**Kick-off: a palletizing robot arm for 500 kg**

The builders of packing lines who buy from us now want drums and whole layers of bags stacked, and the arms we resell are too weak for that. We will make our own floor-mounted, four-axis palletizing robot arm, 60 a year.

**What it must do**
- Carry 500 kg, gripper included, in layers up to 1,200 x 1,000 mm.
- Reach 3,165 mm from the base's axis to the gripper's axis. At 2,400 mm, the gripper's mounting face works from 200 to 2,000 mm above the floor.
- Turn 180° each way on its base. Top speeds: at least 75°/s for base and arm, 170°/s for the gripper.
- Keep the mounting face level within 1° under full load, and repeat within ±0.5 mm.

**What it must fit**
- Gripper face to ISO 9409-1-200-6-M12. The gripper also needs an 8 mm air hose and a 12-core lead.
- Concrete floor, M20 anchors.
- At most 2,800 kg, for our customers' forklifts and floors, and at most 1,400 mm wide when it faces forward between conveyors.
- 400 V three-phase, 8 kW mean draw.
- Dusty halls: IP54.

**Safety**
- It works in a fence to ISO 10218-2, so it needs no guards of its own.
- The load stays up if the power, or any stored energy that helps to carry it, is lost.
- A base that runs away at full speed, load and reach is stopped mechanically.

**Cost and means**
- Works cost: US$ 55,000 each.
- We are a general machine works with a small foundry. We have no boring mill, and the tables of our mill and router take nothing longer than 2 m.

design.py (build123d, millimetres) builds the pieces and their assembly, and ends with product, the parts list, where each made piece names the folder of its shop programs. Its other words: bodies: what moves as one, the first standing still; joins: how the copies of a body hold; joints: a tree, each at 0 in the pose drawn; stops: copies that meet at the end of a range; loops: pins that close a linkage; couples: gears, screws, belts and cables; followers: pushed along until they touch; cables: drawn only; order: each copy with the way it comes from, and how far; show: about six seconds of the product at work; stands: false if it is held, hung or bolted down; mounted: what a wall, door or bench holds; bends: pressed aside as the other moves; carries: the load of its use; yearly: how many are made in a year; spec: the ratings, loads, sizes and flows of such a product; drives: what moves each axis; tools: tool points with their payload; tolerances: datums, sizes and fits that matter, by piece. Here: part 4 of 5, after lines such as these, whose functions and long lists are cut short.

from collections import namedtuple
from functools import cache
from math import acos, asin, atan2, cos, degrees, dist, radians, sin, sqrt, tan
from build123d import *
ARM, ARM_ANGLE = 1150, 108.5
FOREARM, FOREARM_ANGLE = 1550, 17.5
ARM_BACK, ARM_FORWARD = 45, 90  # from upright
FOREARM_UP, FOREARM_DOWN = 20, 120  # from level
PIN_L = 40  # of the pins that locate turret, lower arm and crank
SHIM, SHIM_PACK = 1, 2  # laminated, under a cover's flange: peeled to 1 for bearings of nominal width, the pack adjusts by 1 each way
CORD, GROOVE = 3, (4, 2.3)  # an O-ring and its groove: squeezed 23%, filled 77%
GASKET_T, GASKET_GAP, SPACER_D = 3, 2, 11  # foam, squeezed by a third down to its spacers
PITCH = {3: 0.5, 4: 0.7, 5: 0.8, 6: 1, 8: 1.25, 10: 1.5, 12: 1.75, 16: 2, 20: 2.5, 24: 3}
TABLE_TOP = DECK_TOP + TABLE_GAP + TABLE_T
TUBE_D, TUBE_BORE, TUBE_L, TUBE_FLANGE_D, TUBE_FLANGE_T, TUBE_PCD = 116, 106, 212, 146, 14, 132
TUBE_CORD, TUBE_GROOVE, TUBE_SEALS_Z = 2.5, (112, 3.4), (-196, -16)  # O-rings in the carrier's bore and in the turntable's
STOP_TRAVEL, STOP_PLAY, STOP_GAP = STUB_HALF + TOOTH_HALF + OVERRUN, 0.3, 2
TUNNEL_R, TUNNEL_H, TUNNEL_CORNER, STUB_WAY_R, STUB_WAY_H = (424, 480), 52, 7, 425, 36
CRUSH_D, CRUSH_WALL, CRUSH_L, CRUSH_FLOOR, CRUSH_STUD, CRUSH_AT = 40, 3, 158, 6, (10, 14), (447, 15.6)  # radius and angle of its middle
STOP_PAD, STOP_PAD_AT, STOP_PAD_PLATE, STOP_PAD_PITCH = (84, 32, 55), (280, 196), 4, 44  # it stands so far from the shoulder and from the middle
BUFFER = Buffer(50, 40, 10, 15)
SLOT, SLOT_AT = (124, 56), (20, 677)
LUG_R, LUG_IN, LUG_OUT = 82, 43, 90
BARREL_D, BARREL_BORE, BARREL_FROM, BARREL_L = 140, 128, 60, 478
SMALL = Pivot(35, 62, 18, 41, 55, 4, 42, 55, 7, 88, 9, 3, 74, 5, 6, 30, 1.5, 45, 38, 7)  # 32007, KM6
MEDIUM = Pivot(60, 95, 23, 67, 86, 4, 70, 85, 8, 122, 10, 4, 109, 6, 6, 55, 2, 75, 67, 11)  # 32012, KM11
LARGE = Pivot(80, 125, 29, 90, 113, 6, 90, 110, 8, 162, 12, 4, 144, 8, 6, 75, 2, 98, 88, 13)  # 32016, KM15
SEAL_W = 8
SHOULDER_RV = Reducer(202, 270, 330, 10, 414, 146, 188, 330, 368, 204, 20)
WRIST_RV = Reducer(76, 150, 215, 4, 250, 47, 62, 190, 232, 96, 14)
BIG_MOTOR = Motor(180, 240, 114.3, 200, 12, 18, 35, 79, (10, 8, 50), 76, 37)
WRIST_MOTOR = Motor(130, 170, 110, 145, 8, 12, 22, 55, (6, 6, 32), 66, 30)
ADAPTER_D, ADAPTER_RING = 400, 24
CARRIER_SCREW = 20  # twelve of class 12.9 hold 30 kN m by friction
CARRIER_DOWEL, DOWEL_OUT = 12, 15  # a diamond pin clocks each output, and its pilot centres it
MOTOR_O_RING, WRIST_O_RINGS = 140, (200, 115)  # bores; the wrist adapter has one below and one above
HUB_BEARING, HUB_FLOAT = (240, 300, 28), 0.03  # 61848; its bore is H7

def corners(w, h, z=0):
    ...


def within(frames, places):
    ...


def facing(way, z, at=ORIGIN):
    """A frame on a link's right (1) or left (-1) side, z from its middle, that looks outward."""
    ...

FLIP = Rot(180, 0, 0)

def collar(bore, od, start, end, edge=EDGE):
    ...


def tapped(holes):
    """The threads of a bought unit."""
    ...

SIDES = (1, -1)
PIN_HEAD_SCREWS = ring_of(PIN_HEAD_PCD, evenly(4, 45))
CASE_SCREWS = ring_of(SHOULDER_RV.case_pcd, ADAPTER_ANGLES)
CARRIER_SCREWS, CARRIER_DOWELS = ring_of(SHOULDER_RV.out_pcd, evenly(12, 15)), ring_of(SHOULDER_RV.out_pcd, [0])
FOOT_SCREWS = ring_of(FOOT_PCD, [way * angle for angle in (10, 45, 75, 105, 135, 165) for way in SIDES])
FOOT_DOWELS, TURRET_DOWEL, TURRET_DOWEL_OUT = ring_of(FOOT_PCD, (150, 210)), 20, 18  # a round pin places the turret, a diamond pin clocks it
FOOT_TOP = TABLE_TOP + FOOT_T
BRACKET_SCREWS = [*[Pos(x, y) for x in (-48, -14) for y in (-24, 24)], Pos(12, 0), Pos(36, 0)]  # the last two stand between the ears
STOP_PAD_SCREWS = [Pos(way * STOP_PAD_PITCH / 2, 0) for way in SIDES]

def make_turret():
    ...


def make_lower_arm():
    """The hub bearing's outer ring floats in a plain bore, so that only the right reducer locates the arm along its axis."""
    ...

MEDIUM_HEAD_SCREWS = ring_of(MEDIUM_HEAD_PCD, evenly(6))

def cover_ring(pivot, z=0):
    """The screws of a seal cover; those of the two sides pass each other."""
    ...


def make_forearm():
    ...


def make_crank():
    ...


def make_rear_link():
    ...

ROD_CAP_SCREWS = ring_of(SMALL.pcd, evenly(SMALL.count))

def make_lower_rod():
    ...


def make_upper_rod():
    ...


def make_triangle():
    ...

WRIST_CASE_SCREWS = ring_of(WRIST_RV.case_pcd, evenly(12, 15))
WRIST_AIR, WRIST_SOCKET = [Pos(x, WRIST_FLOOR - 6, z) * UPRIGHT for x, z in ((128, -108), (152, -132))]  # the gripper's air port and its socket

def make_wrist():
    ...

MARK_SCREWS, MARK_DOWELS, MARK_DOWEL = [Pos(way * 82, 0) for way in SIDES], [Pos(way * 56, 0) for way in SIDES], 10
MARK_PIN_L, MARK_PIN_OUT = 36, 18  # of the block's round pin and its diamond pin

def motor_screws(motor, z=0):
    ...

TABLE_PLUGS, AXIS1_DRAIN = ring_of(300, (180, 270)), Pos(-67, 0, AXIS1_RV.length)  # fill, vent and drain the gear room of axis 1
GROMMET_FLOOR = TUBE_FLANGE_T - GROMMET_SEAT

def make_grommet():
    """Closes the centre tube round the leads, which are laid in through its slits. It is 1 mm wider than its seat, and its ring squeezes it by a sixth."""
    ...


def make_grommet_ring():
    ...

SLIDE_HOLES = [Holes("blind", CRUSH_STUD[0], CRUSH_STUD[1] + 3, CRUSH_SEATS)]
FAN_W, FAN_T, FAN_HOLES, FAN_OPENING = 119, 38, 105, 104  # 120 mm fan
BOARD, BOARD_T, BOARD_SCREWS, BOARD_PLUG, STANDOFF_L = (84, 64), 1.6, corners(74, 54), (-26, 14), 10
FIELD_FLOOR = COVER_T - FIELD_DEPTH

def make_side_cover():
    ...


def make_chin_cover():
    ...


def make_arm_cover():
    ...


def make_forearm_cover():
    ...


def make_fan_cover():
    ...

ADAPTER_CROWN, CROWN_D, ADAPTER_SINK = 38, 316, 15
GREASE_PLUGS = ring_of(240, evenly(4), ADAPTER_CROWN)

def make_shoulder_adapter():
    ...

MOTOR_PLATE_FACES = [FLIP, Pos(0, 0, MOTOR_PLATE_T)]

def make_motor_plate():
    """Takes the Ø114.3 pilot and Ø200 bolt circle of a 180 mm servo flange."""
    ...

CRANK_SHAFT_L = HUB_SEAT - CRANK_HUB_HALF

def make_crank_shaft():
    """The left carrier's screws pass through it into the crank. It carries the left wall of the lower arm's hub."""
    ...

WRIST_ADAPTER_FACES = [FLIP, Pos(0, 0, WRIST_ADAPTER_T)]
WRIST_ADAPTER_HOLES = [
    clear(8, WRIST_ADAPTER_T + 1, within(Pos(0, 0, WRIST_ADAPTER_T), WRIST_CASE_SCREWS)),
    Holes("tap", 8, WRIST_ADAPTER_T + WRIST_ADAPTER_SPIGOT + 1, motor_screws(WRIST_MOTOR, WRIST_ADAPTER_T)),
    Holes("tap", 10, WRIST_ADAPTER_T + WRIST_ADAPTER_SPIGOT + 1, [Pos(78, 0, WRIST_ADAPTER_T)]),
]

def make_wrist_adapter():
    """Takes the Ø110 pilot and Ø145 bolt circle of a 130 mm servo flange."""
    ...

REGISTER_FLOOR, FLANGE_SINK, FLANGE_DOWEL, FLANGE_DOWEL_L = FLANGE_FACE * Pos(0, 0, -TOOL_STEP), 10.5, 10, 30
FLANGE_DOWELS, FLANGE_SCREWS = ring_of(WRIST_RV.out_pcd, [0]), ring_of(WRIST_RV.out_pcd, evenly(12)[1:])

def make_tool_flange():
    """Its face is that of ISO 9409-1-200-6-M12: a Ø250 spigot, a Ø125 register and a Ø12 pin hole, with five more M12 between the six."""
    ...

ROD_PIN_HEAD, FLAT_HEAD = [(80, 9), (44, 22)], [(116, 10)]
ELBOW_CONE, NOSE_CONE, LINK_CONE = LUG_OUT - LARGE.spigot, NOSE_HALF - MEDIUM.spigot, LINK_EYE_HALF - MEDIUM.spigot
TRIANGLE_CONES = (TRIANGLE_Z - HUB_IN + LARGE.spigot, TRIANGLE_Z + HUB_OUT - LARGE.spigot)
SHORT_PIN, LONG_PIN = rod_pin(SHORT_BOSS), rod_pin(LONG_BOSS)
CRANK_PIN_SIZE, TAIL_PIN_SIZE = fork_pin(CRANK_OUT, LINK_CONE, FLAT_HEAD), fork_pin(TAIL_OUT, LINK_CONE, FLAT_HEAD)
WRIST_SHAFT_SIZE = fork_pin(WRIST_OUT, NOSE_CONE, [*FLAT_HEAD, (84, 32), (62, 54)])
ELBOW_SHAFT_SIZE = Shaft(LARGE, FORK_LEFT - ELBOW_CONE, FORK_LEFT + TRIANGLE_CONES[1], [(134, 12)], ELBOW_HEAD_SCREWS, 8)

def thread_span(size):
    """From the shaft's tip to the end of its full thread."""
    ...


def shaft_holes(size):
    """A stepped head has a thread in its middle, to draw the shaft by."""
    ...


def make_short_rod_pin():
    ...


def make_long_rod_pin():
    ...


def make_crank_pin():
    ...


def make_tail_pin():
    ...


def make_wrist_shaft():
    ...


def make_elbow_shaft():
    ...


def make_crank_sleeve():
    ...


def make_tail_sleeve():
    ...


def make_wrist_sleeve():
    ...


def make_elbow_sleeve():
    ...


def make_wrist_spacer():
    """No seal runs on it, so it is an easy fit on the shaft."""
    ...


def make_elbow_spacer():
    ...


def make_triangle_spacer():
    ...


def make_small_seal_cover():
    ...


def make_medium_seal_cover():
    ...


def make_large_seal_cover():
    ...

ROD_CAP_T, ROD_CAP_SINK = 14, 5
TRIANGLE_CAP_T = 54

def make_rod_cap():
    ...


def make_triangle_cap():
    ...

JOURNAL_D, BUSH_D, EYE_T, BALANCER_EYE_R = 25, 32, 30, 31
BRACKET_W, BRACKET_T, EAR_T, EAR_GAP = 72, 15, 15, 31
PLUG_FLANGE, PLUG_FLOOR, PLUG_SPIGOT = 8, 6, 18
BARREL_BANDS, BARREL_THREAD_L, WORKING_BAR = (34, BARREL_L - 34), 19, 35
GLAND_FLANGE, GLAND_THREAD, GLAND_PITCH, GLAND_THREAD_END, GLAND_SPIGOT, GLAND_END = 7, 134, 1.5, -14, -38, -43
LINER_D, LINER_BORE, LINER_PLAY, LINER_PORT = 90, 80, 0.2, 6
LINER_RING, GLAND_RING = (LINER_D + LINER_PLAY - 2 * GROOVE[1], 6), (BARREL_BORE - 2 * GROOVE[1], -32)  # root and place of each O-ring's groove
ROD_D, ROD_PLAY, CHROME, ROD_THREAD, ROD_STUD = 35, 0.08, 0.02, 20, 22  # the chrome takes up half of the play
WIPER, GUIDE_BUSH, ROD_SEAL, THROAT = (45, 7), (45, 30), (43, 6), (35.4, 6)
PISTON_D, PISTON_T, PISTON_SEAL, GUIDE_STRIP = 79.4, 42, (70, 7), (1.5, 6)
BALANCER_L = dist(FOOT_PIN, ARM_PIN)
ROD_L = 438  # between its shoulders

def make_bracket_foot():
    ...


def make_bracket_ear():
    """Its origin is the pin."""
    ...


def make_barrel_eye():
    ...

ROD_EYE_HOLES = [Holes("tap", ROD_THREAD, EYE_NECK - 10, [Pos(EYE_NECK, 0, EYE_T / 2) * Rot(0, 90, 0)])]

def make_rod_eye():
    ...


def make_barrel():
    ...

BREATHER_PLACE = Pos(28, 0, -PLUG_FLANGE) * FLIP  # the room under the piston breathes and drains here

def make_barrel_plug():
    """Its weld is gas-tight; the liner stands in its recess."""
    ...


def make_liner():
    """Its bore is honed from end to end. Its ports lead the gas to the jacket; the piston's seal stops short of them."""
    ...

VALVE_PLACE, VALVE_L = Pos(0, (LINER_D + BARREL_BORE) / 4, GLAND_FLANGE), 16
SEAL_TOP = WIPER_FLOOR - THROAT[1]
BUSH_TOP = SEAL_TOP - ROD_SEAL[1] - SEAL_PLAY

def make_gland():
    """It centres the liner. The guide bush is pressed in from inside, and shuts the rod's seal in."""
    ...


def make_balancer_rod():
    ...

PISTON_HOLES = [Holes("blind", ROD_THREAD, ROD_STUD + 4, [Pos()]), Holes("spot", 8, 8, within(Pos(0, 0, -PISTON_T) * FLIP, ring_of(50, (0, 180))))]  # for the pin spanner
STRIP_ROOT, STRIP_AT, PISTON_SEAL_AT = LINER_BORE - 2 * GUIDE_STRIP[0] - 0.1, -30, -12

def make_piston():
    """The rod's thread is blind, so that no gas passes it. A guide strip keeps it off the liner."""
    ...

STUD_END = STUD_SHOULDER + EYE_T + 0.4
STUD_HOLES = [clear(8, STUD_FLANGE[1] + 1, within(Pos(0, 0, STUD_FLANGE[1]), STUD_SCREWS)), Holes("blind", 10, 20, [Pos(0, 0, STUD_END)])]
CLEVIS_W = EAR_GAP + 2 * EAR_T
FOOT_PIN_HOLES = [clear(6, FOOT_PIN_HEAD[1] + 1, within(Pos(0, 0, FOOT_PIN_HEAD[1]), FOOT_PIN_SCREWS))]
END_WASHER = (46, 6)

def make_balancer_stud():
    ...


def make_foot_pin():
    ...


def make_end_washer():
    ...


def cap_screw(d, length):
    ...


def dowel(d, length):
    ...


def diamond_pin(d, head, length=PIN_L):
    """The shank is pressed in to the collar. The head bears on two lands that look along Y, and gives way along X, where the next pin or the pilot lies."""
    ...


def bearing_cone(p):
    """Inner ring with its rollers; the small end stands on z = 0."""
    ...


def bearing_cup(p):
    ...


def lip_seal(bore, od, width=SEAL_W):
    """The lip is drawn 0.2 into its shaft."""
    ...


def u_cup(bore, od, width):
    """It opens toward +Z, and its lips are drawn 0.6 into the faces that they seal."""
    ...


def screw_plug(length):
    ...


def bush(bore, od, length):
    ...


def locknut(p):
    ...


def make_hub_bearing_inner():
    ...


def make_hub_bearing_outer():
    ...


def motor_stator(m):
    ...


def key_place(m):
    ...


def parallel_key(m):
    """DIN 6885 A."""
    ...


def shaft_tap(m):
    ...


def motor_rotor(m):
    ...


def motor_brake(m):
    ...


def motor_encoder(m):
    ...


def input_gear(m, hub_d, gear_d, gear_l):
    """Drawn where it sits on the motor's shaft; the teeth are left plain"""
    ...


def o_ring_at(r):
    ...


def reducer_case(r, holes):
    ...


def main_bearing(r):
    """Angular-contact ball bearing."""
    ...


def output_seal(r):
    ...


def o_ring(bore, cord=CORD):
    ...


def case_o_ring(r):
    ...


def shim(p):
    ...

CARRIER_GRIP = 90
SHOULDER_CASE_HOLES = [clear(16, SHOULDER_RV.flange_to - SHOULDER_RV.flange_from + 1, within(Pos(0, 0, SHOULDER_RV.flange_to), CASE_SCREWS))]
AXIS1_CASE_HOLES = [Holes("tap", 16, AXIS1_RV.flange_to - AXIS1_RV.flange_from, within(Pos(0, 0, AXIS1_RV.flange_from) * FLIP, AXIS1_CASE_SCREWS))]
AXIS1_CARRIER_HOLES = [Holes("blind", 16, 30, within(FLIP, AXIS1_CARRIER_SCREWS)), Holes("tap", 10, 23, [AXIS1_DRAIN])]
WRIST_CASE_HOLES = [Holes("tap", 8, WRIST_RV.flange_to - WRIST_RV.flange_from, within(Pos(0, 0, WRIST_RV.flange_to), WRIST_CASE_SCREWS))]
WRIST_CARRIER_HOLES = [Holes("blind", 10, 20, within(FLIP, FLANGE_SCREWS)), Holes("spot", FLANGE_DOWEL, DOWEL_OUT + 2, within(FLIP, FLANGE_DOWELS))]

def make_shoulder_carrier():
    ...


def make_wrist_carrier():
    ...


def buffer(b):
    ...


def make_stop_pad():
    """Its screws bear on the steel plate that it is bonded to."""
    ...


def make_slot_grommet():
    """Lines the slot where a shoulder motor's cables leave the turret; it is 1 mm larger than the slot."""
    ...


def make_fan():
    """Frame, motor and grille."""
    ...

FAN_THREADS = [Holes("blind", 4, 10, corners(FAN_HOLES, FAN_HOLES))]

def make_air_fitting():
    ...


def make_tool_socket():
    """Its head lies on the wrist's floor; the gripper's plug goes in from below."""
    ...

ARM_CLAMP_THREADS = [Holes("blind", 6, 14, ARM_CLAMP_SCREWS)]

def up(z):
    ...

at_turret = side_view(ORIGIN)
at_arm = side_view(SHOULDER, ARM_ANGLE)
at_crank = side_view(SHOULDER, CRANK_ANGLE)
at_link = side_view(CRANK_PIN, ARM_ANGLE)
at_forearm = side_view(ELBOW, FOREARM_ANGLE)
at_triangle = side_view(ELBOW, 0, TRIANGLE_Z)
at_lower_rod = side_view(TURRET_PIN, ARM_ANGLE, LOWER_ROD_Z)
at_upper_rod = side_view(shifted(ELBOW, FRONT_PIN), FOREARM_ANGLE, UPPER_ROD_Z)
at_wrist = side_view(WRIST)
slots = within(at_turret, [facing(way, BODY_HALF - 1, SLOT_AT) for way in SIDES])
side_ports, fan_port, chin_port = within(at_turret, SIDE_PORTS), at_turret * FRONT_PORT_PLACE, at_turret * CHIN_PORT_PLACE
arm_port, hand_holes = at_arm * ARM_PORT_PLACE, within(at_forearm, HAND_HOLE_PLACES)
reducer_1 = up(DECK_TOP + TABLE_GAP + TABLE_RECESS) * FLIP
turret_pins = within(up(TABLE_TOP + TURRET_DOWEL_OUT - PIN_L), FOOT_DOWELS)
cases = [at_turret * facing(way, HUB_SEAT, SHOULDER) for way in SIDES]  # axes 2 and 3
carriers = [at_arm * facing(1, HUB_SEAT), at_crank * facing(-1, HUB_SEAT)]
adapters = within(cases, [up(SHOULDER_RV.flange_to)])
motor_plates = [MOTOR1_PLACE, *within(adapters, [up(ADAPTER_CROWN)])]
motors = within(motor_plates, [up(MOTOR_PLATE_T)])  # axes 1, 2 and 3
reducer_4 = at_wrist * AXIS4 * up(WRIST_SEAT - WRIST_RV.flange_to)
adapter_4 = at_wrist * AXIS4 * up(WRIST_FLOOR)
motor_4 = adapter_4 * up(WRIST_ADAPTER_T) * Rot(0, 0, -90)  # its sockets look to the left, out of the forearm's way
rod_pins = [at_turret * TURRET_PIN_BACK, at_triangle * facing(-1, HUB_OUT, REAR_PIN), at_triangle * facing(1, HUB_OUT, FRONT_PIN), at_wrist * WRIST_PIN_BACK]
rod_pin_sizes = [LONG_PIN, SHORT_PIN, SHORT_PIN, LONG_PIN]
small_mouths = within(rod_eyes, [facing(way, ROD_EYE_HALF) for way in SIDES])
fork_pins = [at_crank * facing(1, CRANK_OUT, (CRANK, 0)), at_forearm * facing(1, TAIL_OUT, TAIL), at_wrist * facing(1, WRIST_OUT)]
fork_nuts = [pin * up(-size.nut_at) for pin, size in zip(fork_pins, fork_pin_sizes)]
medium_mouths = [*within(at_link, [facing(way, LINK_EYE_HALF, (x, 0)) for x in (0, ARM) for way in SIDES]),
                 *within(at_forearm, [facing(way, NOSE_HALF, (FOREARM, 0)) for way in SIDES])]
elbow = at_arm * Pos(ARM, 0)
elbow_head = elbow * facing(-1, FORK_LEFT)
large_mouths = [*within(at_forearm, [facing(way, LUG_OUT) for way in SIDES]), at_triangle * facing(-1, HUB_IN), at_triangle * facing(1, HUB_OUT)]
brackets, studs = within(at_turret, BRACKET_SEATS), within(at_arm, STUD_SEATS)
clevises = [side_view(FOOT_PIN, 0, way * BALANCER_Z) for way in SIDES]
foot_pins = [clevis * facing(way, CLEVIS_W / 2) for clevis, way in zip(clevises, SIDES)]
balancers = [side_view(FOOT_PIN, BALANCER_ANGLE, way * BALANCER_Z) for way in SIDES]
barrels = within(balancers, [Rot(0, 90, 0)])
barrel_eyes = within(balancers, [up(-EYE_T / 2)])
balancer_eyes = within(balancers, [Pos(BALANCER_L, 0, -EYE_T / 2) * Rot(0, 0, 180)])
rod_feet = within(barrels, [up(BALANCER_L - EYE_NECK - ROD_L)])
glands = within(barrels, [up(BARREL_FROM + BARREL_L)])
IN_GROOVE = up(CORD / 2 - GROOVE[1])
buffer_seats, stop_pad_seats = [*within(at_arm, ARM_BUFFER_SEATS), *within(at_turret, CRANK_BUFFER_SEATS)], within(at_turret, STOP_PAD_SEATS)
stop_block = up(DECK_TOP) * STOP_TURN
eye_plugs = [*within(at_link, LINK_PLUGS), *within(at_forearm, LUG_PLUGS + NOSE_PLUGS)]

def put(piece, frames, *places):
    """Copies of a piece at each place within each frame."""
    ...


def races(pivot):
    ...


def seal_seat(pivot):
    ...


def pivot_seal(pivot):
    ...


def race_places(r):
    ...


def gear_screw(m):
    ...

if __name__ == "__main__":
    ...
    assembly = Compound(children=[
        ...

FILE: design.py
        up(TABLE_TOP + GROMMET_FLOOR) * make_grommet(),  # Grommet-1
        up(TABLE_TOP + TUBE_FLANGE_T) * make_grommet_ring(),  # Grommet ring-1
        at_turret * make_turret(),  # Turret-1
        turret_pins[0] * dowel(TURRET_DOWEL, PIN_L),  # Turret dowel-1
        turret_pins[1] * Rot(0, 0, 90) * diamond_pin(TURRET_DOWEL, TURRET_DOWEL_OUT),  # Turret diamond pin-1
        *put(cap_screw(16, 50), up(FOOT_TOP), *FOOT_SCREWS),  # Turret screw
        *put(make_stop_pad(), stop_pad_seats),  # Stop pad
        *put(cap_screw(6, 12), within(stop_pad_seats, [up(STOP_PAD_PLATE)]), *STOP_PAD_SCREWS),  # Stop pad screw
        *put(make_slot_grommet(), slots),  # Slot grommet
        *put(make_side_cover(), side_ports),  # Side cover
        fan_port * make_fan_cover(),  # Fan cover-1
        fan_port * make_fan(),  # Fan-1
        *put(cap_screw(4, 10), fan_port, *corners(FAN_HOLES, FAN_HOLES, FIELD_FLOOR)),  # Fan screw
        chin_port * make_chin_cover(),  # Chin cover-1

        *put(make_motor_plate(), motor_plates),  # Motor plate
        *put(o_ring(MOTOR_O_RING), within(motor_plates, MOTOR_PLATE_FACES), IN_GROOVE),  # Motor O-ring
        *put(motor_stator(BIG_MOTOR), motors),  # Motor stator
        *put(motor_rotor(BIG_MOTOR), motors),  # Motor rotor
        *put(motor_brake(BIG_MOTOR), motors),  # Motor brake
        *put(motor_encoder(BIG_MOTOR), motors),  # Motor encoder
        *put(parallel_key(BIG_MOTOR), motors, key_place(BIG_MOTOR)),  # Motor key
        motors[0] * input_gear(BIG_MOTOR, 54, 54, 24),  # Axis 1 pinion-1
        *put(input_gear(BIG_MOTOR, 54, 46, 34), motors[1:]),  # Shoulder input gear
        *put(cap_screw(12, 30), motors, gear_screw(BIG_MOTOR)),  # Gear screw
        *put(cap_screw(12, 55), motors, *motor_screws(BIG_MOTOR, BIG_MOTOR.flange_t)),  # Motor screw
        *put(reducer_case(SHOULDER_RV, SHOULDER_CASE_HOLES), cases),  # Shoulder case
        *put(make_shoulder_carrier(), carriers),  # Shoulder carrier
        *put(main_bearing(SHOULDER_RV), cases, *race_places(SHOULDER_RV)),  # Shoulder main bearing
        *put(output_seal(SHOULDER_RV), cases, up(SHOULDER_RV.body_from + SEAL_W) * FLIP),  # Shoulder seal
        *put(case_o_ring(SHOULDER_RV), cases, up(o_ring_at(SHOULDER_RV))),  # Shoulder O-ring
        *put(cap_screw(CARRIER_SCREW, 120), carriers[0] * up(CARRIER_GRIP), *CARRIER_SCREWS),  # Carrier screw
        *put(diamond_pin(CARRIER_DOWEL, DOWEL_OUT), within([*carriers, carriers[1] * up(-CRANK_SHAFT_L) * FLIP], CARRIER_DOWELS), up(DOWEL_OUT - PIN_L)),  # Carrier dowel
        *put(make_shoulder_adapter(), adapters),  # Shoulder adapter
        *put(cap_screw(16, 80), within(adapters, [up(ADAPTER_RING - ADAPTER_SINK)]), *CASE_SCREWS),  # Adapter screw

        at_arm * make_lower_arm(),  # Lower arm-1
        arm_port * make_arm_cover(),  # Arm cover-1
        *put(buffer(BUFFER), buffer_seats),  # Buffer
        at_crank * make_crank(),  # Crank-1
        carriers[1] * make_crank_shaft(),  # Crank shaft-1
        *put(cap_screw(CARRIER_SCREW, 200), carriers[1] * up(CARRIER_GRIP), *CARRIER_SCREWS),  # Crank screw
        carriers[1] * up(-HUB_BEARING[2]) * make_hub_bearing_inner(),  # Hub bearing inner-1
        carriers[1] * up(-HUB_BEARING[2]) * make_hub_bearing_outer(),  # Hub bearing outer-1
        at_link * make_rear_link(),  # Rear link-1
        at_forearm * make_forearm(),  # Forearm-1
        *put(make_forearm_cover(), hand_holes),  # Forearm cover
        at_triangle * make_triangle(),  # Triangle-1
        at_lower_rod * make_lower_rod(),  # Lower rod-1
        at_upper_rod * make_upper_rod(),  # Upper rod-1

        elbow_head * make_elbow_shaft(),  # Elbow shaft-1
        *put(cap_screw(8, 25), elbow_head, *shaft_holes(ELBOW_SHAFT_SIZE)[0].places),  # Elbow shaft screw
        elbow * up(LARGE.width - ELBOW_CONE) * make_elbow_spacer(),  # Elbow spacer-1
        elbow * up(ELBOW_CONE) * make_elbow_sleeve(),  # Elbow sleeve-1
        elbow * up(TRIANGLE_CONES[0] + LARGE.width) * make_triangle_spacer(),  # Triangle spacer-1
        elbow * up(TRIANGLE_CONES[1]) * locknut(LARGE),  # Large locknut-1
        *put(bearing_cone(LARGE), large_mouths, races(LARGE)),  # Large cone
        *put(bearing_cup(LARGE), large_mouths, races(LARGE)),  # Large cup
        *put(shim(LARGE), large_mouths),  # Large shim
        *put(make_large_seal_cover(), large_mouths[:3]),  # Large seal cover
        *put(pivot_seal(LARGE), large_mouths[:3], seal_seat(LARGE)),  # Large seal
        *put(lip_seal(LARGE.sleeve, LARGE.od, 10), at_forearm, *[facing(way, LUG_IN + 10) * FLIP for way in SIDES]),  # Lug seal
        large_mouths[3] * make_triangle_cap(),  # Triangle cap-1
        *put(cap_screw(8, 25), large_mouths, *cover_ring(LARGE, LARGE.cover_t)),  # Large cover screw

        fork_pins[0] * make_crank_pin(),  # Crank pin-1
        fork_pins[1] * make_tail_pin(),  # Tail pin-1
        fork_pins[2] * make_wrist_shaft(),  # Wrist shaft-1
        *put(cap_screw(6, 20), within(fork_pins, [up(FLAT_HEAD[0][1])]), *MEDIUM_HEAD_SCREWS),  # Fork pin screw
        fork_nuts[0] * make_crank_sleeve(),  # Crank sleeve-1
        fork_nuts[1] * make_tail_sleeve(),  # Tail sleeve-1
        fork_nuts[2] * make_wrist_sleeve(),  # Wrist sleeve-1
        at_wrist * up(MEDIUM.width - NOSE_CONE) * make_wrist_spacer(),  # Wrist spacer-1
        *put(locknut(MEDIUM), fork_nuts, FLIP),  # Medium locknut
        *put(bearing_cone(MEDIUM), medium_mouths, races(MEDIUM)),  # Medium cone
        *put(bearing_cup(MEDIUM), medium_mouths, races(MEDIUM)),  # Medium cup
        *put(shim(MEDIUM), medium_mouths),  # Medium shim
        *put(make_medium_seal_cover(), medium_mouths),  # Medium seal cover
        *put(pivot_seal(MEDIUM), medium_mouths, seal_seat(MEDIUM)),  # Medium seal
        *put(cap_screw(6, 20), medium_mouths, *cover_ring(MEDIUM, MEDIUM.cover_t)),  # Medium cover screw

        *put(make_long_rod_pin(), rod_pins[::3]),  # Long rod pin
        *put(make_short_rod_pin(), rod_pins[1:3]),  # Short rod pin
        *put(cap_screw(6, 20), within(rod_pins, [up(ROD_PIN_HEAD[0][1])]), *PIN_HEAD_SCREWS),  # Rod pin screw
        *put(locknut(SMALL), [pin * up(-size.nut_at) for pin, size in zip(rod_pins, rod_pin_sizes)], FLIP),  # Small locknut
        *put(bearing_cone(SMALL), small_mouths, races(SMALL)),  # Small cone
        *put(bearing_cup(SMALL), small_mouths, races(SMALL)),  # Small cup
        *put(shim(SMALL), small_mouths),  # Small shim
        *put(make_small_seal_cover(), small_mouths[1::2]),  # Small seal cover
        *put(pivot_seal(SMALL), small_mouths[1::2], seal_seat(SMALL)),  # Small seal
        *put(make_rod_cap(), small_mouths[:6:2]),  # Rod cap
        small_mouths[6] * make_rod_cap(),  # Wrist rod cap-1
        *put(cap_screw(5, 60), within(small_mouths[::2], [up(ROD_CAP_T - ROD_CAP_SINK)]), *ROD_CAP_SCREWS),  # Rod cap screw

        at_wrist * make_wrist(),  # Wrist-1
        at_wrist * WRIST_AIR * make_air_fitting(),  # Air fitting-1
        at_wrist * WRIST_SOCKET * make_tool_socket(),  # Tool socket-1
        reducer_4 * reducer_case(WRIST_RV, WRIST_CASE_HOLES),  # Wrist case-1
        reducer_4 * make_wrist_carrier(),  # Wrist carrier-1
        *put(main_bearing(WRIST_RV), reducer_4, *race_places(WRIST_RV)),  # Wrist main bearing
        reducer_4 * up(WRIST_RV.body_from + SEAL_W) * FLIP * output_seal(WRIST_RV),  # Wrist seal-1
        reducer_4 * up(o_ring_at(WRIST_RV)) * case_o_ring(WRIST_RV),  # Wrist O-ring-1
        adapter_4 * make_wrist_adapter(),  # Wrist adapter-1
        adapter_4 * WRIST_ADAPTER_FACES[0] * IN_GROOVE * o_ring(WRIST_O_RINGS[0]),  # Wrist adapter O-ring-1
        adapter_4 * WRIST_ADAPTER_FACES[1] * IN_GROOVE * o_ring(WRIST_O_RINGS[1]),  # Wrist motor O-ring-1
        *put(cap_screw(8, 55), motor_4, *WRIST_CASE_SCREWS),  # Wrist case screw
        motor_4 * motor_stator(WRIST_MOTOR),  # Wrist motor stator-1
        motor_4 * motor_rotor(WRIST_MOTOR),  # Wrist motor rotor-1
        motor_4 * motor_brake(WRIST_MOTOR),  # Wrist motor brake-1
        motor_4 * motor_encoder(WRIST_MOTOR),  # Wrist motor encoder-1
        motor_4 * key_place(WRIST_MOTOR) * parallel_key(WRIST_MOTOR),  # Wrist motor key-1
        motor_4 * input_gear(WRIST_MOTOR, 36, 28, 24),  # Wrist input gear-1
        motor_4 * gear_screw(WRIST_MOTOR) * cap_screw(8, 20),  # Wrist gear screw-1
        *put(cap_screw(8, 30), motor_4, *motor_screws(WRIST_MOTOR, WRIST_MOTOR.flange_t)),  # Wrist motor screw
        reducer_4 * make_tool_flange(),  # Tool flange-1
        *put(cap_screw(10, 25), reducer_4 * REGISTER_FLOOR * up(-FLANGE_SINK), *FLANGE_SCREWS),  # Flange screw
        reducer_4 * FLANGE_DOWELS[0] * up(DOWEL_OUT - FLANGE_DOWEL_L) * diamond_pin(FLANGE_DOWEL, DOWEL_OUT, FLANGE_DOWEL_L),  # Flange dowel-1
        *put(screw_plug(6), [*within(adapters, GREASE_PLUGS), *within(small_mouths[::2], [up(ROD_CAP_T)]), large_mouths[3] * up(TRIANGLE_CAP_T),
                             adapter_4 * WRIST_ADAPTER_HOLES[2].places[0], reducer_4 * REGISTER_FLOOR,
                             *within(up(TABLE_TOP), TABLE_PLUGS), reducer_1 * AXIS1_DRAIN, *eye_plugs]),  # Grease plug

        *put(make_bracket_foot(), brackets),  # Bracket foot
        *put(make_bracket_ear(), clevises, up(EAR_GAP / 2), up(-CLEVIS_W / 2)),  # Bracket ear
        *put(cap_screw(10, 30), within(brackets, [up(BRACKET_T)]), *BRACKET_SCREWS),  # Bracket screw
        *put(make_foot_pin(), foot_pins),  # Foot pin
        *put(cap_screw(6, 20), foot_pins, *FOOT_PIN_HOLES[0].places),  # Foot pin screw
        *put(make_barrel_eye(), barrel_eyes),  # Barrel eye
        *put(make_barrel_plug(), barrels, up(BARREL_FROM)),  # Barrel plug
        *put(make_barrel(), barrels, up(BARREL_FROM)),  # Barrel
        *put(screw_plug(10), barrels, up(BARREL_FROM) * BREATHER_PLACE),  # Breather
        *put(make_liner(), barrels, up(BARREL_FROM + PLUG_FLOOR)),  # Liner
        *put(o_ring(LINER_RING[0]), barrels, up(BARREL_FROM + PLUG_FLOOR + LINER_RING[1])),  # Liner O-ring
        *put(make_gland(), glands),  # Gland
        *put(o_ring(GLAND_RING[0]), glands, up(GLAND_RING[1])),  # Gland O-ring
        *put(screw_plug(VALVE_L), glands, VALVE_PLACE),  # Charging valve
        *put(bush(ROD_D, *GUIDE_BUSH), glands, up(BUSH_TOP - GUIDE_BUSH[1])),  # Guide bush
        *put(u_cup(ROD_D, *ROD_SEAL), glands, up(SEAL_TOP) * FLIP),  # Rod seal
        *put(lip_seal(ROD_D, *WIPER), glands, up(GLAND_FLANGE) * FLIP),  # Wiper
        *put(make_balancer_rod(), rod_feet),  # Balancer rod
        *put(make_piston(), rod_feet),  # Piston
        *put(u_cup(PISTON_SEAL[0], LINER_BORE, PISTON_SEAL[1]), rod_feet, up(PISTON_SEAL_AT - PISTON_SEAL[1] / 2)),  # Piston seal
        *put(collar(STRIP_ROOT, STRIP_ROOT + 2 * GUIDE_STRIP[0], 0, GUIDE_STRIP[1], 0), rod_feet, up(STRIP_AT - GUIDE_STRIP[1] / 2)),  # Guide strip
        *put(make_rod_eye(), balancer_eyes),  # Rod eye
        *put(bush(JOURNAL_D, BUSH_D, EYE_T), barrel_eyes + balancer_eyes),  # Eye bush
        *put(make_balancer_stud(), studs),  # Balancer stud
        *put(cap_screw(8, 20), studs, *STUD_HOLES[0].places),  # Stud screw
        *put(make_end_washer(), studs, up(STUD_END)),  # End washer
        *put(cap_screw(10, 20), studs, up(STUD_END + END_WASHER[1])),  # End screw
    ])


# ================================================================ the product
ORANGE, BLUE, MOTOR_GREY = "#f59a00 paint", "#0096f0 paint", "#4d4d4f paint"
DUCTILE, PLATE_STEEL, SHEET_STEEL = "ductile iron", "structural steel S355", "steel DC01"
BAR_STEEL, SHAFT_STEEL = "steel C45", "alloy steel 42CrMo4"
WITH = "with shaft seal, thermal protector (PTC thermistor), multi-turn absolute encoder and 24 V brake"
SERVO = f"AC servo motor 400 V 7.5 kW, 48 N m at 1500 rpm, 120 N m peak, 4000 rpm at most, 180 flange, {WITH} of 72 N m"
WRIST_SERVO = f"AC servo motor 400 V 2 kW, 12.7 N m at 1500 rpm, 32 N m peak, 3000 rpm at most, 130 flange, {WITH} of 20 N m"
RV1 = "hollow cycloidal reducer, 600 flange, sealed at its back, 7000 N m, 200:1 with its centre gear and pinion"
RV23 = f"cycloidal reducer, {SHOULDER_RV.flange_d} flange, {SHOULDER_RV.length} long, 12000 N m at 7.5 rpm, 24000 N m peak, 270:1 with its input gear"
RV4 = "cycloidal reducer, 250 flange, 1100 N m, 81:1 with its input gear"
RATIOS = (200, 270, 270, 81)


def made(names, material, finish, **more):
    return {name: {"folder": name.lower().replace(" ", "_"), "material": material, "finish": finish, **more} for name in names.split(", ")}


def unit(name, grams, finish="steel", material="steel", **more):
    return {"bought": name, "grams": grams, "finish": finish, "material": material, **more}


def screws(sizes):
    return {name: {"bought": "ISO4762 " + size, "finish": "blackened steel"} for size, names in sizes.items() for name in names.split(", ")}


def thread(male, d, pitch, start, end):
    return {"male": male, "d": d, "pitch": pitch, "from": [0, 0, start], "to": [0, 0, end]}


def rubber(name, grams):
    return unit(name, grams, "black rubber", "rubber NBR")


def locating_pin(d, head, grams, length=PIN_L):
    return unit(f"diamond locating pin with collar, {d} x {length}, hardened and ground, shank m6, relieved head {head} long", grams)

def pivot_pieces(size, p, bearing, nut, grams):
    name = f"tapered roller bearing {bearing}, {p.bore} x {p.od} x {p.width}"
    return {f"{size} cone": unit(name, round(0.62 * grams)), f"{size} cup": unit(name, round(0.38 * grams)),
            f"{size} seal": rubber(f"lip seal {p.sleeve} x {p.seal_od} x {p.seal_w} NBR", p.sleeve // 3),
            f"{size} shim": unit(f"laminated shim {p.od} x {p.cover_d} with {p.count} holes, {SHIM_PACK} mm in layers of 0.025, peeled to about {SHIM}", round(grams / 18)),
            f"{size} locknut": unit(f"self-locking bearing locknut {nut}, M{p.thread} x {p.pitch}", round(0.27 * grams), "blackened steel", threads=[thread(False, p.thread, p.pitch, 0, p.nut_t)])}


def shaft_piece(name, size):
    return made(name, SHAFT_STEEL, ORANGE, threads=[thread(True, size.pivot.thread, size.pivot.pitch, *thread_span(size))])


# Socket screws are of class 12.9. Every thread is set with threadlocker, which also seals those that end in a grease room,
# and the carriers' faces are laid in flange sealant; neither is drawn or listed as a join
pieces = {
    **made("Floor plate, Drum, Port frame, Box side, Box rail, Top ring, Connector panel", PLATE_STEEL, BLUE),
    **made("Base cover, Battery cover", SHEET_STEEL, BLUE),
    **made("Port gasket, Panel gasket", "foam", "black rubber"),
    **made("Deck, Turntable, Zero block, Stop block, Cable post, Motor plate, Bracket foot, Bracket ear, Barrel eye, Barrel plug", PLATE_STEEL, ORANGE),
    **made("Side cover, Fan cover, Chin cover, Arm cover, Forearm cover", SHEET_STEEL, ORANGE),
    **made("Turret, Lower arm, Forearm, Crank, Rear link, Triangle, Lower rod, Upper rod, Wrist", DUCTILE, ORANGE),
    **made("Shoulder adapter, Wrist adapter, Tool flange, Small seal cover, Medium seal cover, Large seal cover, Rod cap, Triangle cap, Crank shaft", BAR_STEEL, ORANGE),
    **made("Balancer stud", SHAFT_STEEL, ORANGE),
    **made("Wrist rod cap", BAR_STEEL, MOTOR_GREY, folder="rod_cap"),
    **made("Centre tube", BAR_STEEL, "blackened steel"),
    **made("Foot pin", SHAFT_STEEL, "blackened steel"),
    **made("Stop slide", SHAFT_STEEL, "blackened steel", threads=tapped(SLIDE_HOLES)),
    **made("Grommet ring", SHEET_STEEL, "blackened steel"),
    **made("End washer, Liner", PLATE_STEEL, "blackened steel"),
    **made("Grommet", "rubber NBR", "black rubber"),
    **made("Crank sleeve, Tail sleeve, Wrist sleeve, Elbow sleeve, Wrist spacer, Elbow spacer, Triangle spacer", BAR_STEEL, ORANGE),
    **shaft_piece("Short rod pin", SHORT_PIN), **shaft_piece("Long rod pin", LONG_PIN), **shaft_piece("Crank pin", CRANK_PIN_SIZE),
    **shaft_piece("Tail pin", TAIL_PIN_SIZE), **shaft_piece("Wrist shaft", WRIST_SHAFT_SIZE), **shaft_piece("Elbow shaft", ELBOW_SHAFT_SIZE),
    **made("Barrel", PLATE_STEEL, ORANGE, threads=[thread(False, GLAND_THREAD, GLAND_PITCH, BARREL_L, BARREL_L - BARREL_THREAD_L)]),
    **made("Gland", BAR_STEEL, ORANGE, threads=[thread(True, GLAND_THREAD, GLAND_PITCH, GLAND_THREAD_END, -4)]),
    **made("Balancer rod", BAR_STEEL, "chrome", threads=[thread(True, ROD_THREAD, 2.5, -ROD_STUD, -5), thread(True, ROD_THREAD, 2.5, ROD_L + ROD_STUD, ROD_L + 5)]),
    **made("Piston", BAR_STEEL, "blackened steel", threads=tapped(PISTON_HOLES)),
    **made("Rod eye", PLATE_STEEL, ORANGE, threads=tapped(ROD_EYE_HOLES)),
    **made("Crush tube", PLATE_STEEL, "blackened steel", threads=[thread(True, CRUSH_STUD[0], PITCH[CRUSH_STUD[0]], -CRUSH_STUD[1], -3.5)]),
    **made("Battery board", "FR4", "green"),

    "Motor stator": unit(SERVO, 24000, MOTOR_GREY), "Motor rotor": unit(SERVO, 8500, threads=tapped(shaft_tap(BIG_MOTOR))),
    "Motor brake": unit(SERVO, 4000), "Motor encoder": unit(SERVO, 500, MOTOR_GREY),
    "Wrist motor stator": unit(WRIST_SERVO, 8500, MOTOR_GREY), "Wrist motor rotor": unit(WRIST_SERVO, 3000, threads=tapped(shaft_tap(WRIST_MOTOR))),
    "Wrist motor brake": unit(WRIST_SERVO, 1500), "Wrist motor encoder": unit(WRIST_SERVO, 350, MOTOR_GREY),
    "Motor key": unit("parallel key DIN 6885 A 10 x 8 x 50", 30), "Wrist motor key": unit("parallel key DIN 6885 A 6 x 6 x 32", 9),
    "Axis 1 case": unit(RV1, 62000, threads=tapped(AXIS1_CASE_HOLES)), "Axis 1 carrier": unit(RV1, 88000, threads=tapped(AXIS1_CARRIER_HOLES)),
    "Centre gear": unit(RV1, 11000), "Axis 1 pinion": unit(RV1, 1100), "Axis 1 main bearing": unit(RV1, 3200), "Axis 1 seal": rubber(RV1, 200),
    "Shoulder case": unit(RV23, 48000, "blackened steel"), "Shoulder carrier": unit(RV23, 85500), "Shoulder input gear": unit(RV23, 1100),
    "Shoulder main bearing": unit(RV23, 1900), "Shoulder seal": rubber(RV23, 110), "Shoulder O-ring": rubber("O-ring 325 x 3 NBR", 9),
    "Wrist case": unit(RV4, 8500, ORANGE, threads=tapped(WRIST_CASE_HOLES)), "Wrist carrier": unit(RV4, 9000, threads=tapped(WRIST_CARRIER_HOLES)),
    "Wrist input gear": unit(RV4, 300), "Wrist main bearing": unit(RV4, 500), "Wrist seal": rubber(RV4, 45), "Wrist O-ring": rubber("O-ring 185 x 3 NBR", 5),
    "Hub bearing inner": unit("ball bearing 61848-2RS C3, 240 x 300 x 28", 2700), "Hub bearing outer": unit("ball bearing 61848-2RS C3, 240 x 300 x 28", 1800),
    **pivot_pieces("Small", SMALL, 32007, "KM6", 220), **pivot_pieces("Medium", MEDIUM, 32012, "KM11", 590), **pivot_pieces("Large", LARGE, 32016, "KM15", 1280),
    "Motor O-ring": rubber(f"O-ring {MOTOR_O_RING} x {CORD} NBR", 4), "Tube O-ring": rubber(f"O-ring {TUBE_GROOVE[0]} x {TUBE_CORD} NBR", 2),
    "Wrist adapter O-ring": rubber(f"O-ring {WRIST_O_RINGS[0]} x {CORD} NBR", 6), "Wrist motor O-ring": rubber(f"O-ring {WRIST_O_RINGS[1]} x {CORD} NBR", 3),
    "Slot grommet": rubber(f"edge grommet for a slot of {SLOT[0]} x {SLOT[1]}", 28),
    "Gasket spacer": unit(f"spacer ring 6.4 x {SPACER_D} x {GASKET_GAP}", 1, "zinc steel"),
    "Earth lug": unit("ring terminal M6 for the 10 mm2 protective earth wire", 4, "nickel", "copper"),
    "Toothed washer": unit("toothed lock washer DIN 6797 A 6.4", 0.4, "zinc steel"), "Earth nut": {"bought": "ISO4032 M6"},
    "Connector gasket": rubber("flat NBR gasket for a size 16B bulkhead housing", 2), "Union O-ring": rubber("O-ring 15 x 2 NBR", 0.2),
    "Lug seal": rubber("lip seal 90 x 125 x 10 NBR", 70),
    "Buffer": unit(f"polyurethane buffer {BUFFER.d} x {BUFFER.h} with M{BUFFER.stud} stud", 130, "#a86400 plastic", "TPU",
                   threads=[thread(True, BUFFER.stud, PITCH[BUFFER.stud], 0, -BUFFER.stud_l)]),
    "Stop pad": unit("polyurethane block buffer {} x {} x {}, 92 Shore A, on a steel plate".format(*STOP_PAD), 235, "#a86400 plastic", "TPU"),
    "Eye bush": unit("self-lubricating bronze bush with graphite plugs 25 x 32 x 30", 72, "bronze", "phosphor bronze"),
    "Guide bush": unit("self-lubricating bronze bush with graphite plugs 35 x 45 x 30", 145, "bronze", "phosphor bronze"),
    "Wiper": rubber("rod wiper seal 35 x 45 x 7 NBR, steel-cased", 9),
    "Rod seal": rubber("U-cup rod seal 35 x 43 x 6 NBR, 160 bar", 3), "Piston seal": rubber("U-cup piston seal 80 x 70 x 7 NBR, 160 bar", 8),
    "Liner O-ring": rubber("O-ring 85 x 3 NBR", 2), "Gland O-ring": rubber("O-ring 123 x 3 NBR", 3),
    "Charging valve": unit("flush nitrogen charging valve M10 with seal and cap, 150 bar", 8, "zinc steel", threads=[thread(True, 10, 1.5, 0, -VALVE_L)]),
    "Breather": unit("sintered bronze breather plug M10", 4, "bronze", "phosphor bronze", threads=[thread(True, 10, 1.5, 0, -10)]),
    "Guide strip": unit("PTFE-bronze guide strip 6 x 1.5, cut to length", 7, "brown plastic", "PTFE", flexible=True),
    "Tool socket": unit("12-pole panel socket for the gripper, 24 V 2 A, M16 body", 22, "nickel", "brass", threads=[thread(True, 16, 2, 0, -28)]),
    "Fan": unit("axial fan 120 x 38, 24 V 6 W, with speed signal and finger guard", 300, "black plastic", "PBT-GF30", threads=tapped(FAN_THREADS)),
    "Power connector": unit("keyed heavy-duty connector size 16B, 690 V, 70 A motor and 16 A brake contacts, with earth", 650, MOTOR_GREY, "aluminium"),
    "Signal connector": unit("keyed heavy-duty connector size 16B, 72 shielded signal contacts", 600, MOTOR_GREY, "aluminium"),
    "Air union": unit("bulkhead air coupling for 8 mm hose, 10 bar", 120, MOTOR_GREY, "brass", threads=[thread(True, 14, 1, 0, -18)]),
    "Union nut": unit("thin brass nut M14 x 1", 4, "nickel", "brass", threads=[thread(False, 14, 1, 0, 5)]),
    "Air fitting": unit("push-in fitting M10 for 8 mm hose, 10 bar", 18, "nickel", "brass", threads=[thread(True, 10, 1.5, 0, -9)]),
    "Base cable clamp": unit("split cable clamp (cord grip) for eleven cables", 70, "black plastic", "PA6"),
    "Arm cable clamp": unit("split cable clamp (cord grip) for four cables, with M6 brass inserts", 45, "black plastic", "PA6", threads=tapped(ARM_CLAMP_THREADS)),
    "Nose cable grip": unit("split cable entry plate with strain relief (cord grip and grommet) for four cables, IP54", 60, "black plastic", "PA6"),
    "Standoff": unit("brass spacer M3 x 10, tapped through", 1.5, "brass", "brass", threads=[thread(False, 3, 0.5, 0, STANDOFF_L)]),
    "Grease plug": unit("hexagon socket screw plug M10 x 6, coated with sealant", 3, "blackened steel", threads=[thread(True, 10, 1.5, 0, -6)]),
    "Deck dowel": {"bought": "ISO2338 8x40"}, "Turret dowel": {"bought": "ISO2338 20x40"}, "Zero block dowel": {"bought": "ISO2338 10x36"},
    "Flange dowel": locating_pin(FLANGE_DOWEL, DOWEL_OUT, 15, FLANGE_DOWEL_L), "Zero block diamond pin": locating_pin(MARK_DOWEL, MARK_PIN_OUT, 18, MARK_PIN_L),
    "Carrier dowel": locating_pin(CARRIER_DOWEL, DOWEL_OUT, 30), "Turret diamond pin": locating_pin(TURRET_DOWEL, TURRET_DOWEL_OUT, 78),
    "Connector nut": {"bought": "ISO4032 M4"}, "Board screw": {"bought": "ISO7045 M3x6"}, "Standoff screw": {"bought": "ISO7045 M3x6"},
    **{f"{name} screw seal": unit(f"bonded seal washer M{d}, steel ring with NBR lip", grams, "zinc steel")
       for name, d, grams in (("Standoff", 3, 0.2), ("Connector", 4, 0.3), ("Earth", 6, 0.5))},
    **screws({"M4x16": "Connector screw", "M4x10": "Fan screw", "M5x60": "Rod cap screw", "M6x12": "Cover screw, Arm clamp screw, Earth screw, Stop pad screw", "M6x45": "Base clamp screw",
              "M6x16": "Panel screw, Panel earth screw, Post clamp screw", "M6x25": "Tube screw, Nose grip screw, Wrist clamp screw",
              "M6x20": "Fork pin screw, Medium cover screw, Rod pin screw, Foot pin screw", "M8x20": "Wrist gear screw, Stud screw, Post screw",
              "M8x25": "Elbow shaft screw, Large cover screw", "M8x30": "Wrist motor screw", "M8x55": "Wrist case screw", "M10x20": "End screw",
              "M10x25": "Flange screw", "M10x30": "Bracket screw", "M10x35": "Zero block screw", "M12x30": "Gear screw", "M12x45": "Deck screw", "M12x55": "Motor screw",
              "M16x50": "Turntable screw, Turret screw", "M16x55": "Axis 1 case screw", "M16x80": "Adapter screw, Stop block screw",
              "M20x120": "Carrier screw", "M20x200": "Crank screw"}),
}


def nth(names, first=1, last=None):
    """The copies first to last of each piece named."""
    return [f"{name}-{k}" for name in names.split(", ") for k in range(first, (last or first) + 1)]


def lot(names, k, size):
    """The k-th lot of so many copies."""
    return nth(names, (k - 1) * size + 1, k * size)


def rod_pin_name(k):
    return ("Long rod pin-1", "Short rod pin-1", "Short rod pin-2", "Long rod pin-2")[k - 1]


def rod_cap_name(k):
    return "Wrist rod cap-1" if k == 4 else f"Rod cap-{k}"


FORK_PIN_NAMES = (("Crank pin-1", "Crank sleeve-1"), ("Tail pin-1", "Tail sleeve-1"), ("Wrist shaft-1", "Wrist sleeve-1"))


def on_rod_pin(k):
    return [rod_pin_name(k), *lot("Rod pin screw", k, 4), *nth("Small locknut", k), *lot("Small cone", k, 2)]


def in_rod_eye(k):
    return [*lot("Small cup, Small shim", k, 2), *nth("Small seal cover, Small seal", k), rod_cap_name(k), *lot("Rod cap screw", k, 6), *nth("Grease plug", 8 + k)]


def on_fork_pin(k):
    return [*FORK_PIN_NAMES[k - 1], *lot("Fork pin screw", k, 6), *nth("Medium locknut", k), *lot("Medium cone", k, 2)]


def in_link_eye(k):
    return [*lot("Medium cup, Medium shim, Medium seal cover, Medium seal", k, 2), *lot("Medium cover screw", k, 2 * MEDIUM.count)]


LID_NAMES = ("Base cover-1", "Base cover-2", "Battery cover-1")
HANDS = ((1, "right"), (2, "left"))
bodies = {
    "base": ["Floor plate-1"],
    "stop slide": ["Stop slide-1", *nth("Crush tube", 1, 2)],
    "turret": [*nth("Axis 1 carrier, Turntable, Turret dowel, Turret diamond pin, Centre tube, Grommet, Grommet ring, Turret, Fan cover, Fan, Chin cover"), *nth("Turntable screw", 1, 16), *nth("Tube screw, Fan screw, Shoulder main bearing", 1, 4),
               *nth("Turret screw, Motor screw, Bracket screw", 1, 12), *nth("Side cover, Shoulder case, Shoulder seal, Shoulder O-ring, Shoulder adapter, Bracket foot, Foot pin", 1, 2),
               *nth("Motor plate, Motor stator, Motor brake, Motor encoder", 1, 3), *nth("Adapter screw", 1, 32), *nth("Grease plug, Stop pad screw", 1, 8),
               *nth("Bracket ear, Foot pin screw", 1, 4), *nth("Cover screw", 13, 28), *on_rod_pin(1),
               *nth("Motor O-ring", 1, 6), *nth("Tube O-ring, Slot grommet", 1, 2), *nth("Grease plug", 16, 18),
               "Cable post-1", "Arm cable clamp-4", *nth("Post screw, Post clamp screw", 1, 2), *nth("Stop pad", 1, 4), *nth("Buffer", 3, 4)],
    "centre gear": ["Centre gear-1"],
    "rotor 1": [*nth("Motor rotor, Motor key, Gear screw", 1), "Axis 1 pinion-1"],
    "rotor 2": [*nth("Motor rotor, Motor key, Gear screw", 2), "Shoulder input gear-1"],
    "rotor 3": [*nth("Motor rotor, Motor key, Gear screw", 3), "Shoulder input gear-2"],
    "lower arm": [*nth("Lower arm, Arm cover, Arm cable clamp, Carrier dowel, Shoulder carrier, Hub bearing outer, Elbow shaft, Elbow spacer, Elbow sleeve, Triangle spacer, Large locknut"),
                  *lot("Carrier screw", 1, 12), *nth("Cover screw", 29, 32), *nth("Elbow shaft screw", 1, 6), *nth("Large cone", 1, 4),
                  *nth("Balancer stud, End washer, End screw, Arm clamp screw, Buffer", 1, 2), *nth("Stud screw", 1, 8)],
    "crank": [*nth("Crank, Crank shaft, Hub bearing inner"), "Shoulder carrier-2", *nth("Carrier dowel", 2, 3), *nth("Crank screw", 1, 12), *on_fork_pin(1)],
    "rear link": ["Rear link-1", *in_link_eye(1), *in_link_eye(2), *nth("Grease plug", 19, 20)],
    "forearm": ["Forearm-1", *nth("Forearm cover, Large cup, Large shim, Large seal cover, Large seal, Lug seal", 1, 2), *nth("Large cover screw", 1, 12), *nth("Cover screw", 33, 40),
                *nth("Arm cable clamp", 2, 3), *nth("Arm clamp screw", 3, 6), "Nose cable grip-1", *nth("Nose grip screw", 1, 2), *on_fork_pin(2), *in_link_eye(3), *nth("Grease plug", 21, 24)],
    "triangle": ["Triangle-1", "Triangle cap-1", *nth("Large cup, Large shim", 3, 4), *nth("Large seal cover, Large seal", 3), *nth("Large cover screw", 13, 24), "Grease plug-13", *on_rod_pin(2), *on_rod_pin(3)],
    "lower rod": ["Lower rod-1", *in_rod_eye(1), *in_rod_eye(2)],
    "upper rod": ["Upper rod-1", *in_rod_eye(3), *in_rod_eye(4)],
    "wrist": [*nth("Wrist, Air fitting, Wrist case, Wrist seal, Wrist O-ring, Wrist adapter, Wrist motor stator, Wrist motor brake, Wrist motor encoder, Wrist spacer"),
              *nth("Wrist adapter O-ring, Wrist motor O-ring, Tool socket"), "Arm cable clamp-5", *nth("Wrist main bearing, Wrist clamp screw", 1, 2),
              *nth("Wrist case screw", 1, 12), *nth("Wrist motor screw", 1, 4), "Grease plug-14", *on_fork_pin(3), *on_rod_pin(4)],
    "flange": ["Tool flange-1", "Wrist carrier-1", "Flange dowel-1", *nth("Flange screw", 1, 11), "Grease plug-15"],
    "rotor 4": nth("Wrist motor rotor, Wrist motor key, Wrist input gear, Wrist gear screw"),
    **{f"{hand} barrel": nth("Barrel, Barrel plug, Barrel eye, Eye bush, Breather, Liner, Liner O-ring, Gland, Gland O-ring, Charging valve, Guide bush, Rod seal, Wiper", k)
       for k, hand in HANDS},
    **{f"{hand} balancer rod": [*nth("Balancer rod, Piston, Piston seal, Guide strip, Rod eye", k), f"Eye bush-{k + 2}"] for k, hand in HANDS},
}

# All welds are MAG fillet welds.
joins = [
    *[[name, "Floor plate-1", "weld"] for name in ("Drum-1", "Box rail-1", *nth("Box side", 1, 2), *nth("Port frame", 1, 3))],
    *[[name, "Drum-1", "weld"] for name in ("Top ring-1", *nth("Box side", 1, 2), *nth("Port frame", 1, 3))],
    *[[rail, side, "weld"] for rail in nth("Box rail", 1, 2) for side in nth("Box side", 1, 2)], ["Box rail-2", "Top ring-1", "weld"],
    *[[f"Bracket ear-{k}", f"Bracket foot-{(k + 1) // 2}", "weld"] for k in range(1, 5)],
    *[[f"{a}-{k}", f"{b}-{k}", how] for k in (1, 2) for a, b, how in (("Barrel eye", "Barrel plug", "weld"), ("Barrel plug", "Barrel", "weld"),
                                                                       ("Guide bush", "Gland", "press"), ("Wiper", "Gland", "press"), ("Eye bush", "Barrel eye", "press"))],
    *[[f"Eye bush-{k + 2}", f"Rod eye-{k}", "press"] for k in (1, 2)],
    *[[name, "Top ring-1", "press"] for name in nth("Deck dowel", 1, 4)], *[[name, "Turntable-1", "press"] for name in nth("Turret dowel, Turret diamond pin")],
    *[[name, "Deck-1", "press"] for name in nth("Zero block dowel, Zero block diamond pin")], ["Flange dowel-1", "Tool flange-1", "press"],
    *[[f"Carrier dowel-{k}", name, "press"] for k, name in enumerate(("Lower arm-1", "Crank shaft-1", "Crank shaft-1"), 1)],
    *[[f"{size} seal-{k}", f"{size} seal cover-{k}", "press"] for size, count in (("Small", 4), ("Medium", 6), ("Large", 3)) for k in range(1, count + 1)],
    *[[name, "Forearm-1", "press"] for name in (*nth("Lug seal, Large cup", 1, 2), *nth("Medium cup", 5, 6))],
    *[[name, "Triangle-1", "press"] for name in nth("Large cup", 3, 4)], *[[name, "Rear link-1", "press"] for name in nth("Medium cup", 1, 4)],
    *[[f"Small cup-{k}", "Lower rod-1" if k < 5 else "Upper rod-1", "press"] for k in range(1, 9)],
    ["Hub bearing inner-1", "Crank shaft-1", "press"], ["Grommet-1", "Centre tube-1", "press"],
    *[[name, "Turret-1", "press"] for name in nth("Slot grommet", 1, 2)],
    *[[name, lid, "glue"] for name, lid in zip([*nth("Port gasket", 1, 3), "Panel gasket-1"], [*LID_NAMES, "Connector panel-1"])],
]

UP, DOWN, AHEAD, BEHIND, LEFT, RIGHT = [0, 0, 1], [0, 0, -1], [1, 0, 0], [-1, 0, 0], [0, 1, 0], [0, -1, 0]


def spot(frame, x=0, y=0, z=0):
    return [round(v, 4) for v in (frame * Pos(x, y, z)).position]


def way_of(frame, x=0, y=0, z=1):
    return [round(v, 6) for v in (frame * Pos(x, y, z)).position - frame.position]


def hinge(name, on, moves, frame, axis=LEFT, **more):
    return {"name": name, "type": "hinge", "on": on, "moves": moves, "at": spot(frame), "axis": axis, **more}


# Axes 2 and 3 are positive forward and down. The controller keeps the crank 32 to 135.2 degrees behind the lower arm, clear of the
# parallelogram's dead points; that gives 3,165 mm of reach and 3,200 mm of lift. Each range is listed by itself, with the other axis
# part of the way out, and so runs from 25 to 165 degrees between the two, into the buffer at each end
# The robot works inside a fence with interlocked gates (ISO 10218-2), and has no guards of its own.
joints = [
    hinge("axis 1", "base", "turret", reducer_1, UP, range=[-180, 180]),
    hinge("axis 2", "turret", "lower arm", at_arm, range=[ARM_ANGLE - 90 - ARM_BACK, ARM_ANGLE - 90 + ARM_FORWARD], after={"axis 3": 26}),
    hinge("axis 3", "turret", "crank", at_crank, range=[FOREARM_ANGLE - FOREARM_UP, FOREARM_ANGLE + FOREARM_DOWN], after={"axis 2": 80}),
    hinge("elbow", "lower arm", "forearm", at_forearm),
    hinge("crank pin", "crank", "rear link", at_link),
    hinge("triangle pivot", "lower arm", "triangle", at_triangle),
    hinge("lower rod pin", "turret", "lower rod", at_lower_rod),
    hinge("upper rod pin", "triangle", "upper rod", at_upper_rod),
    hinge("wrist pivot", "forearm", "wrist", at_wrist),
    hinge("axis 4", "wrist", "flange", reducer_4, UP, range=[-360, 360]),
    hinge("stop slide", "base", "stop slide", stop_block * up(TUNNEL_H / 2), UP, range=[-STOP_TRAVEL, STOP_TRAVEL]),
    hinge("centre gear", "turret", "centre gear", reducer_1 * up(100), UP),
    *[hinge(f"rotor {k}", "turret", f"rotor {k}", motor, way_of(motor)) for k, motor in enumerate(motors, 1)],
    hinge("rotor 4", "wrist", "rotor 4", motor_4, UP),
    *[hinge(f"{hand} balancer foot", "turret", f"{hand} barrel", balancers[k - 1]) for k, hand in HANDS],
    *[{"name": f"{hand} balancer stroke", "type": "slide", "on": f"{hand} barrel", "moves": f"{hand} balancer rod", "at": spot(glands[k - 1]), "axis": way_of(glands[k - 1])} for k, hand in HANDS],
]
stops = [{"joint": "stop slide", "at": way * STOP_TRAVEL, "between": [f"Crush tube-{k}", "Stop block-1"]} for k, way in enumerate(SIDES, 1)]
followers = [{"joint": "stop slide", "between": ["Stop slide-1", "Turntable-1"], "pushed": True}]
loops = [
    {"between": ["rear link", "forearm"], "at": spot(at_link, ARM), "axis": LEFT},
    {"between": ["lower rod", "triangle"], "at": spot(at_lower_rod, ARM), "axis": LEFT},
    {"between": ["upper rod", "wrist"], "at": spot(at_upper_rod, FOREARM), "axis": LEFT},
    *[{"between": [f"{hand} balancer rod", "lower arm"], "at": spot(balancers[k - 1], BALANCER_L), "axis": LEFT} for k, hand in HANDS],
]
couples = [
    {"follows": "centre gear", "drive": "axis 1", "ratio": -RATIOS[0] / 5, "between": ["Centre gear-1", "Axis 1 carrier-1"], "unit": True},
    {"follows": "rotor 1", "drive": "centre gear", "ratio": -5, "between": ["Axis 1 pinion-1", "Centre gear-1"], "unit": True},
    {"follows": "rotor 2", "drive": "axis 2", "ratio": -RATIOS[1], "between": ["Shoulder input gear-1", "Shoulder carrier-1"], "unit": True},
    {"follows": "rotor 3", "drive": "axis 3", "ratio": RATIOS[2], "between": ["Shoulder input gear-2", "Shoulder carrier-2"], "unit": True},
    {"follows": "rotor 4", "drive": "axis 4", "ratio": RATIOS[3], "between": ["Wrist input gear-1", "Wrist carrier-1"], "unit": True},
]
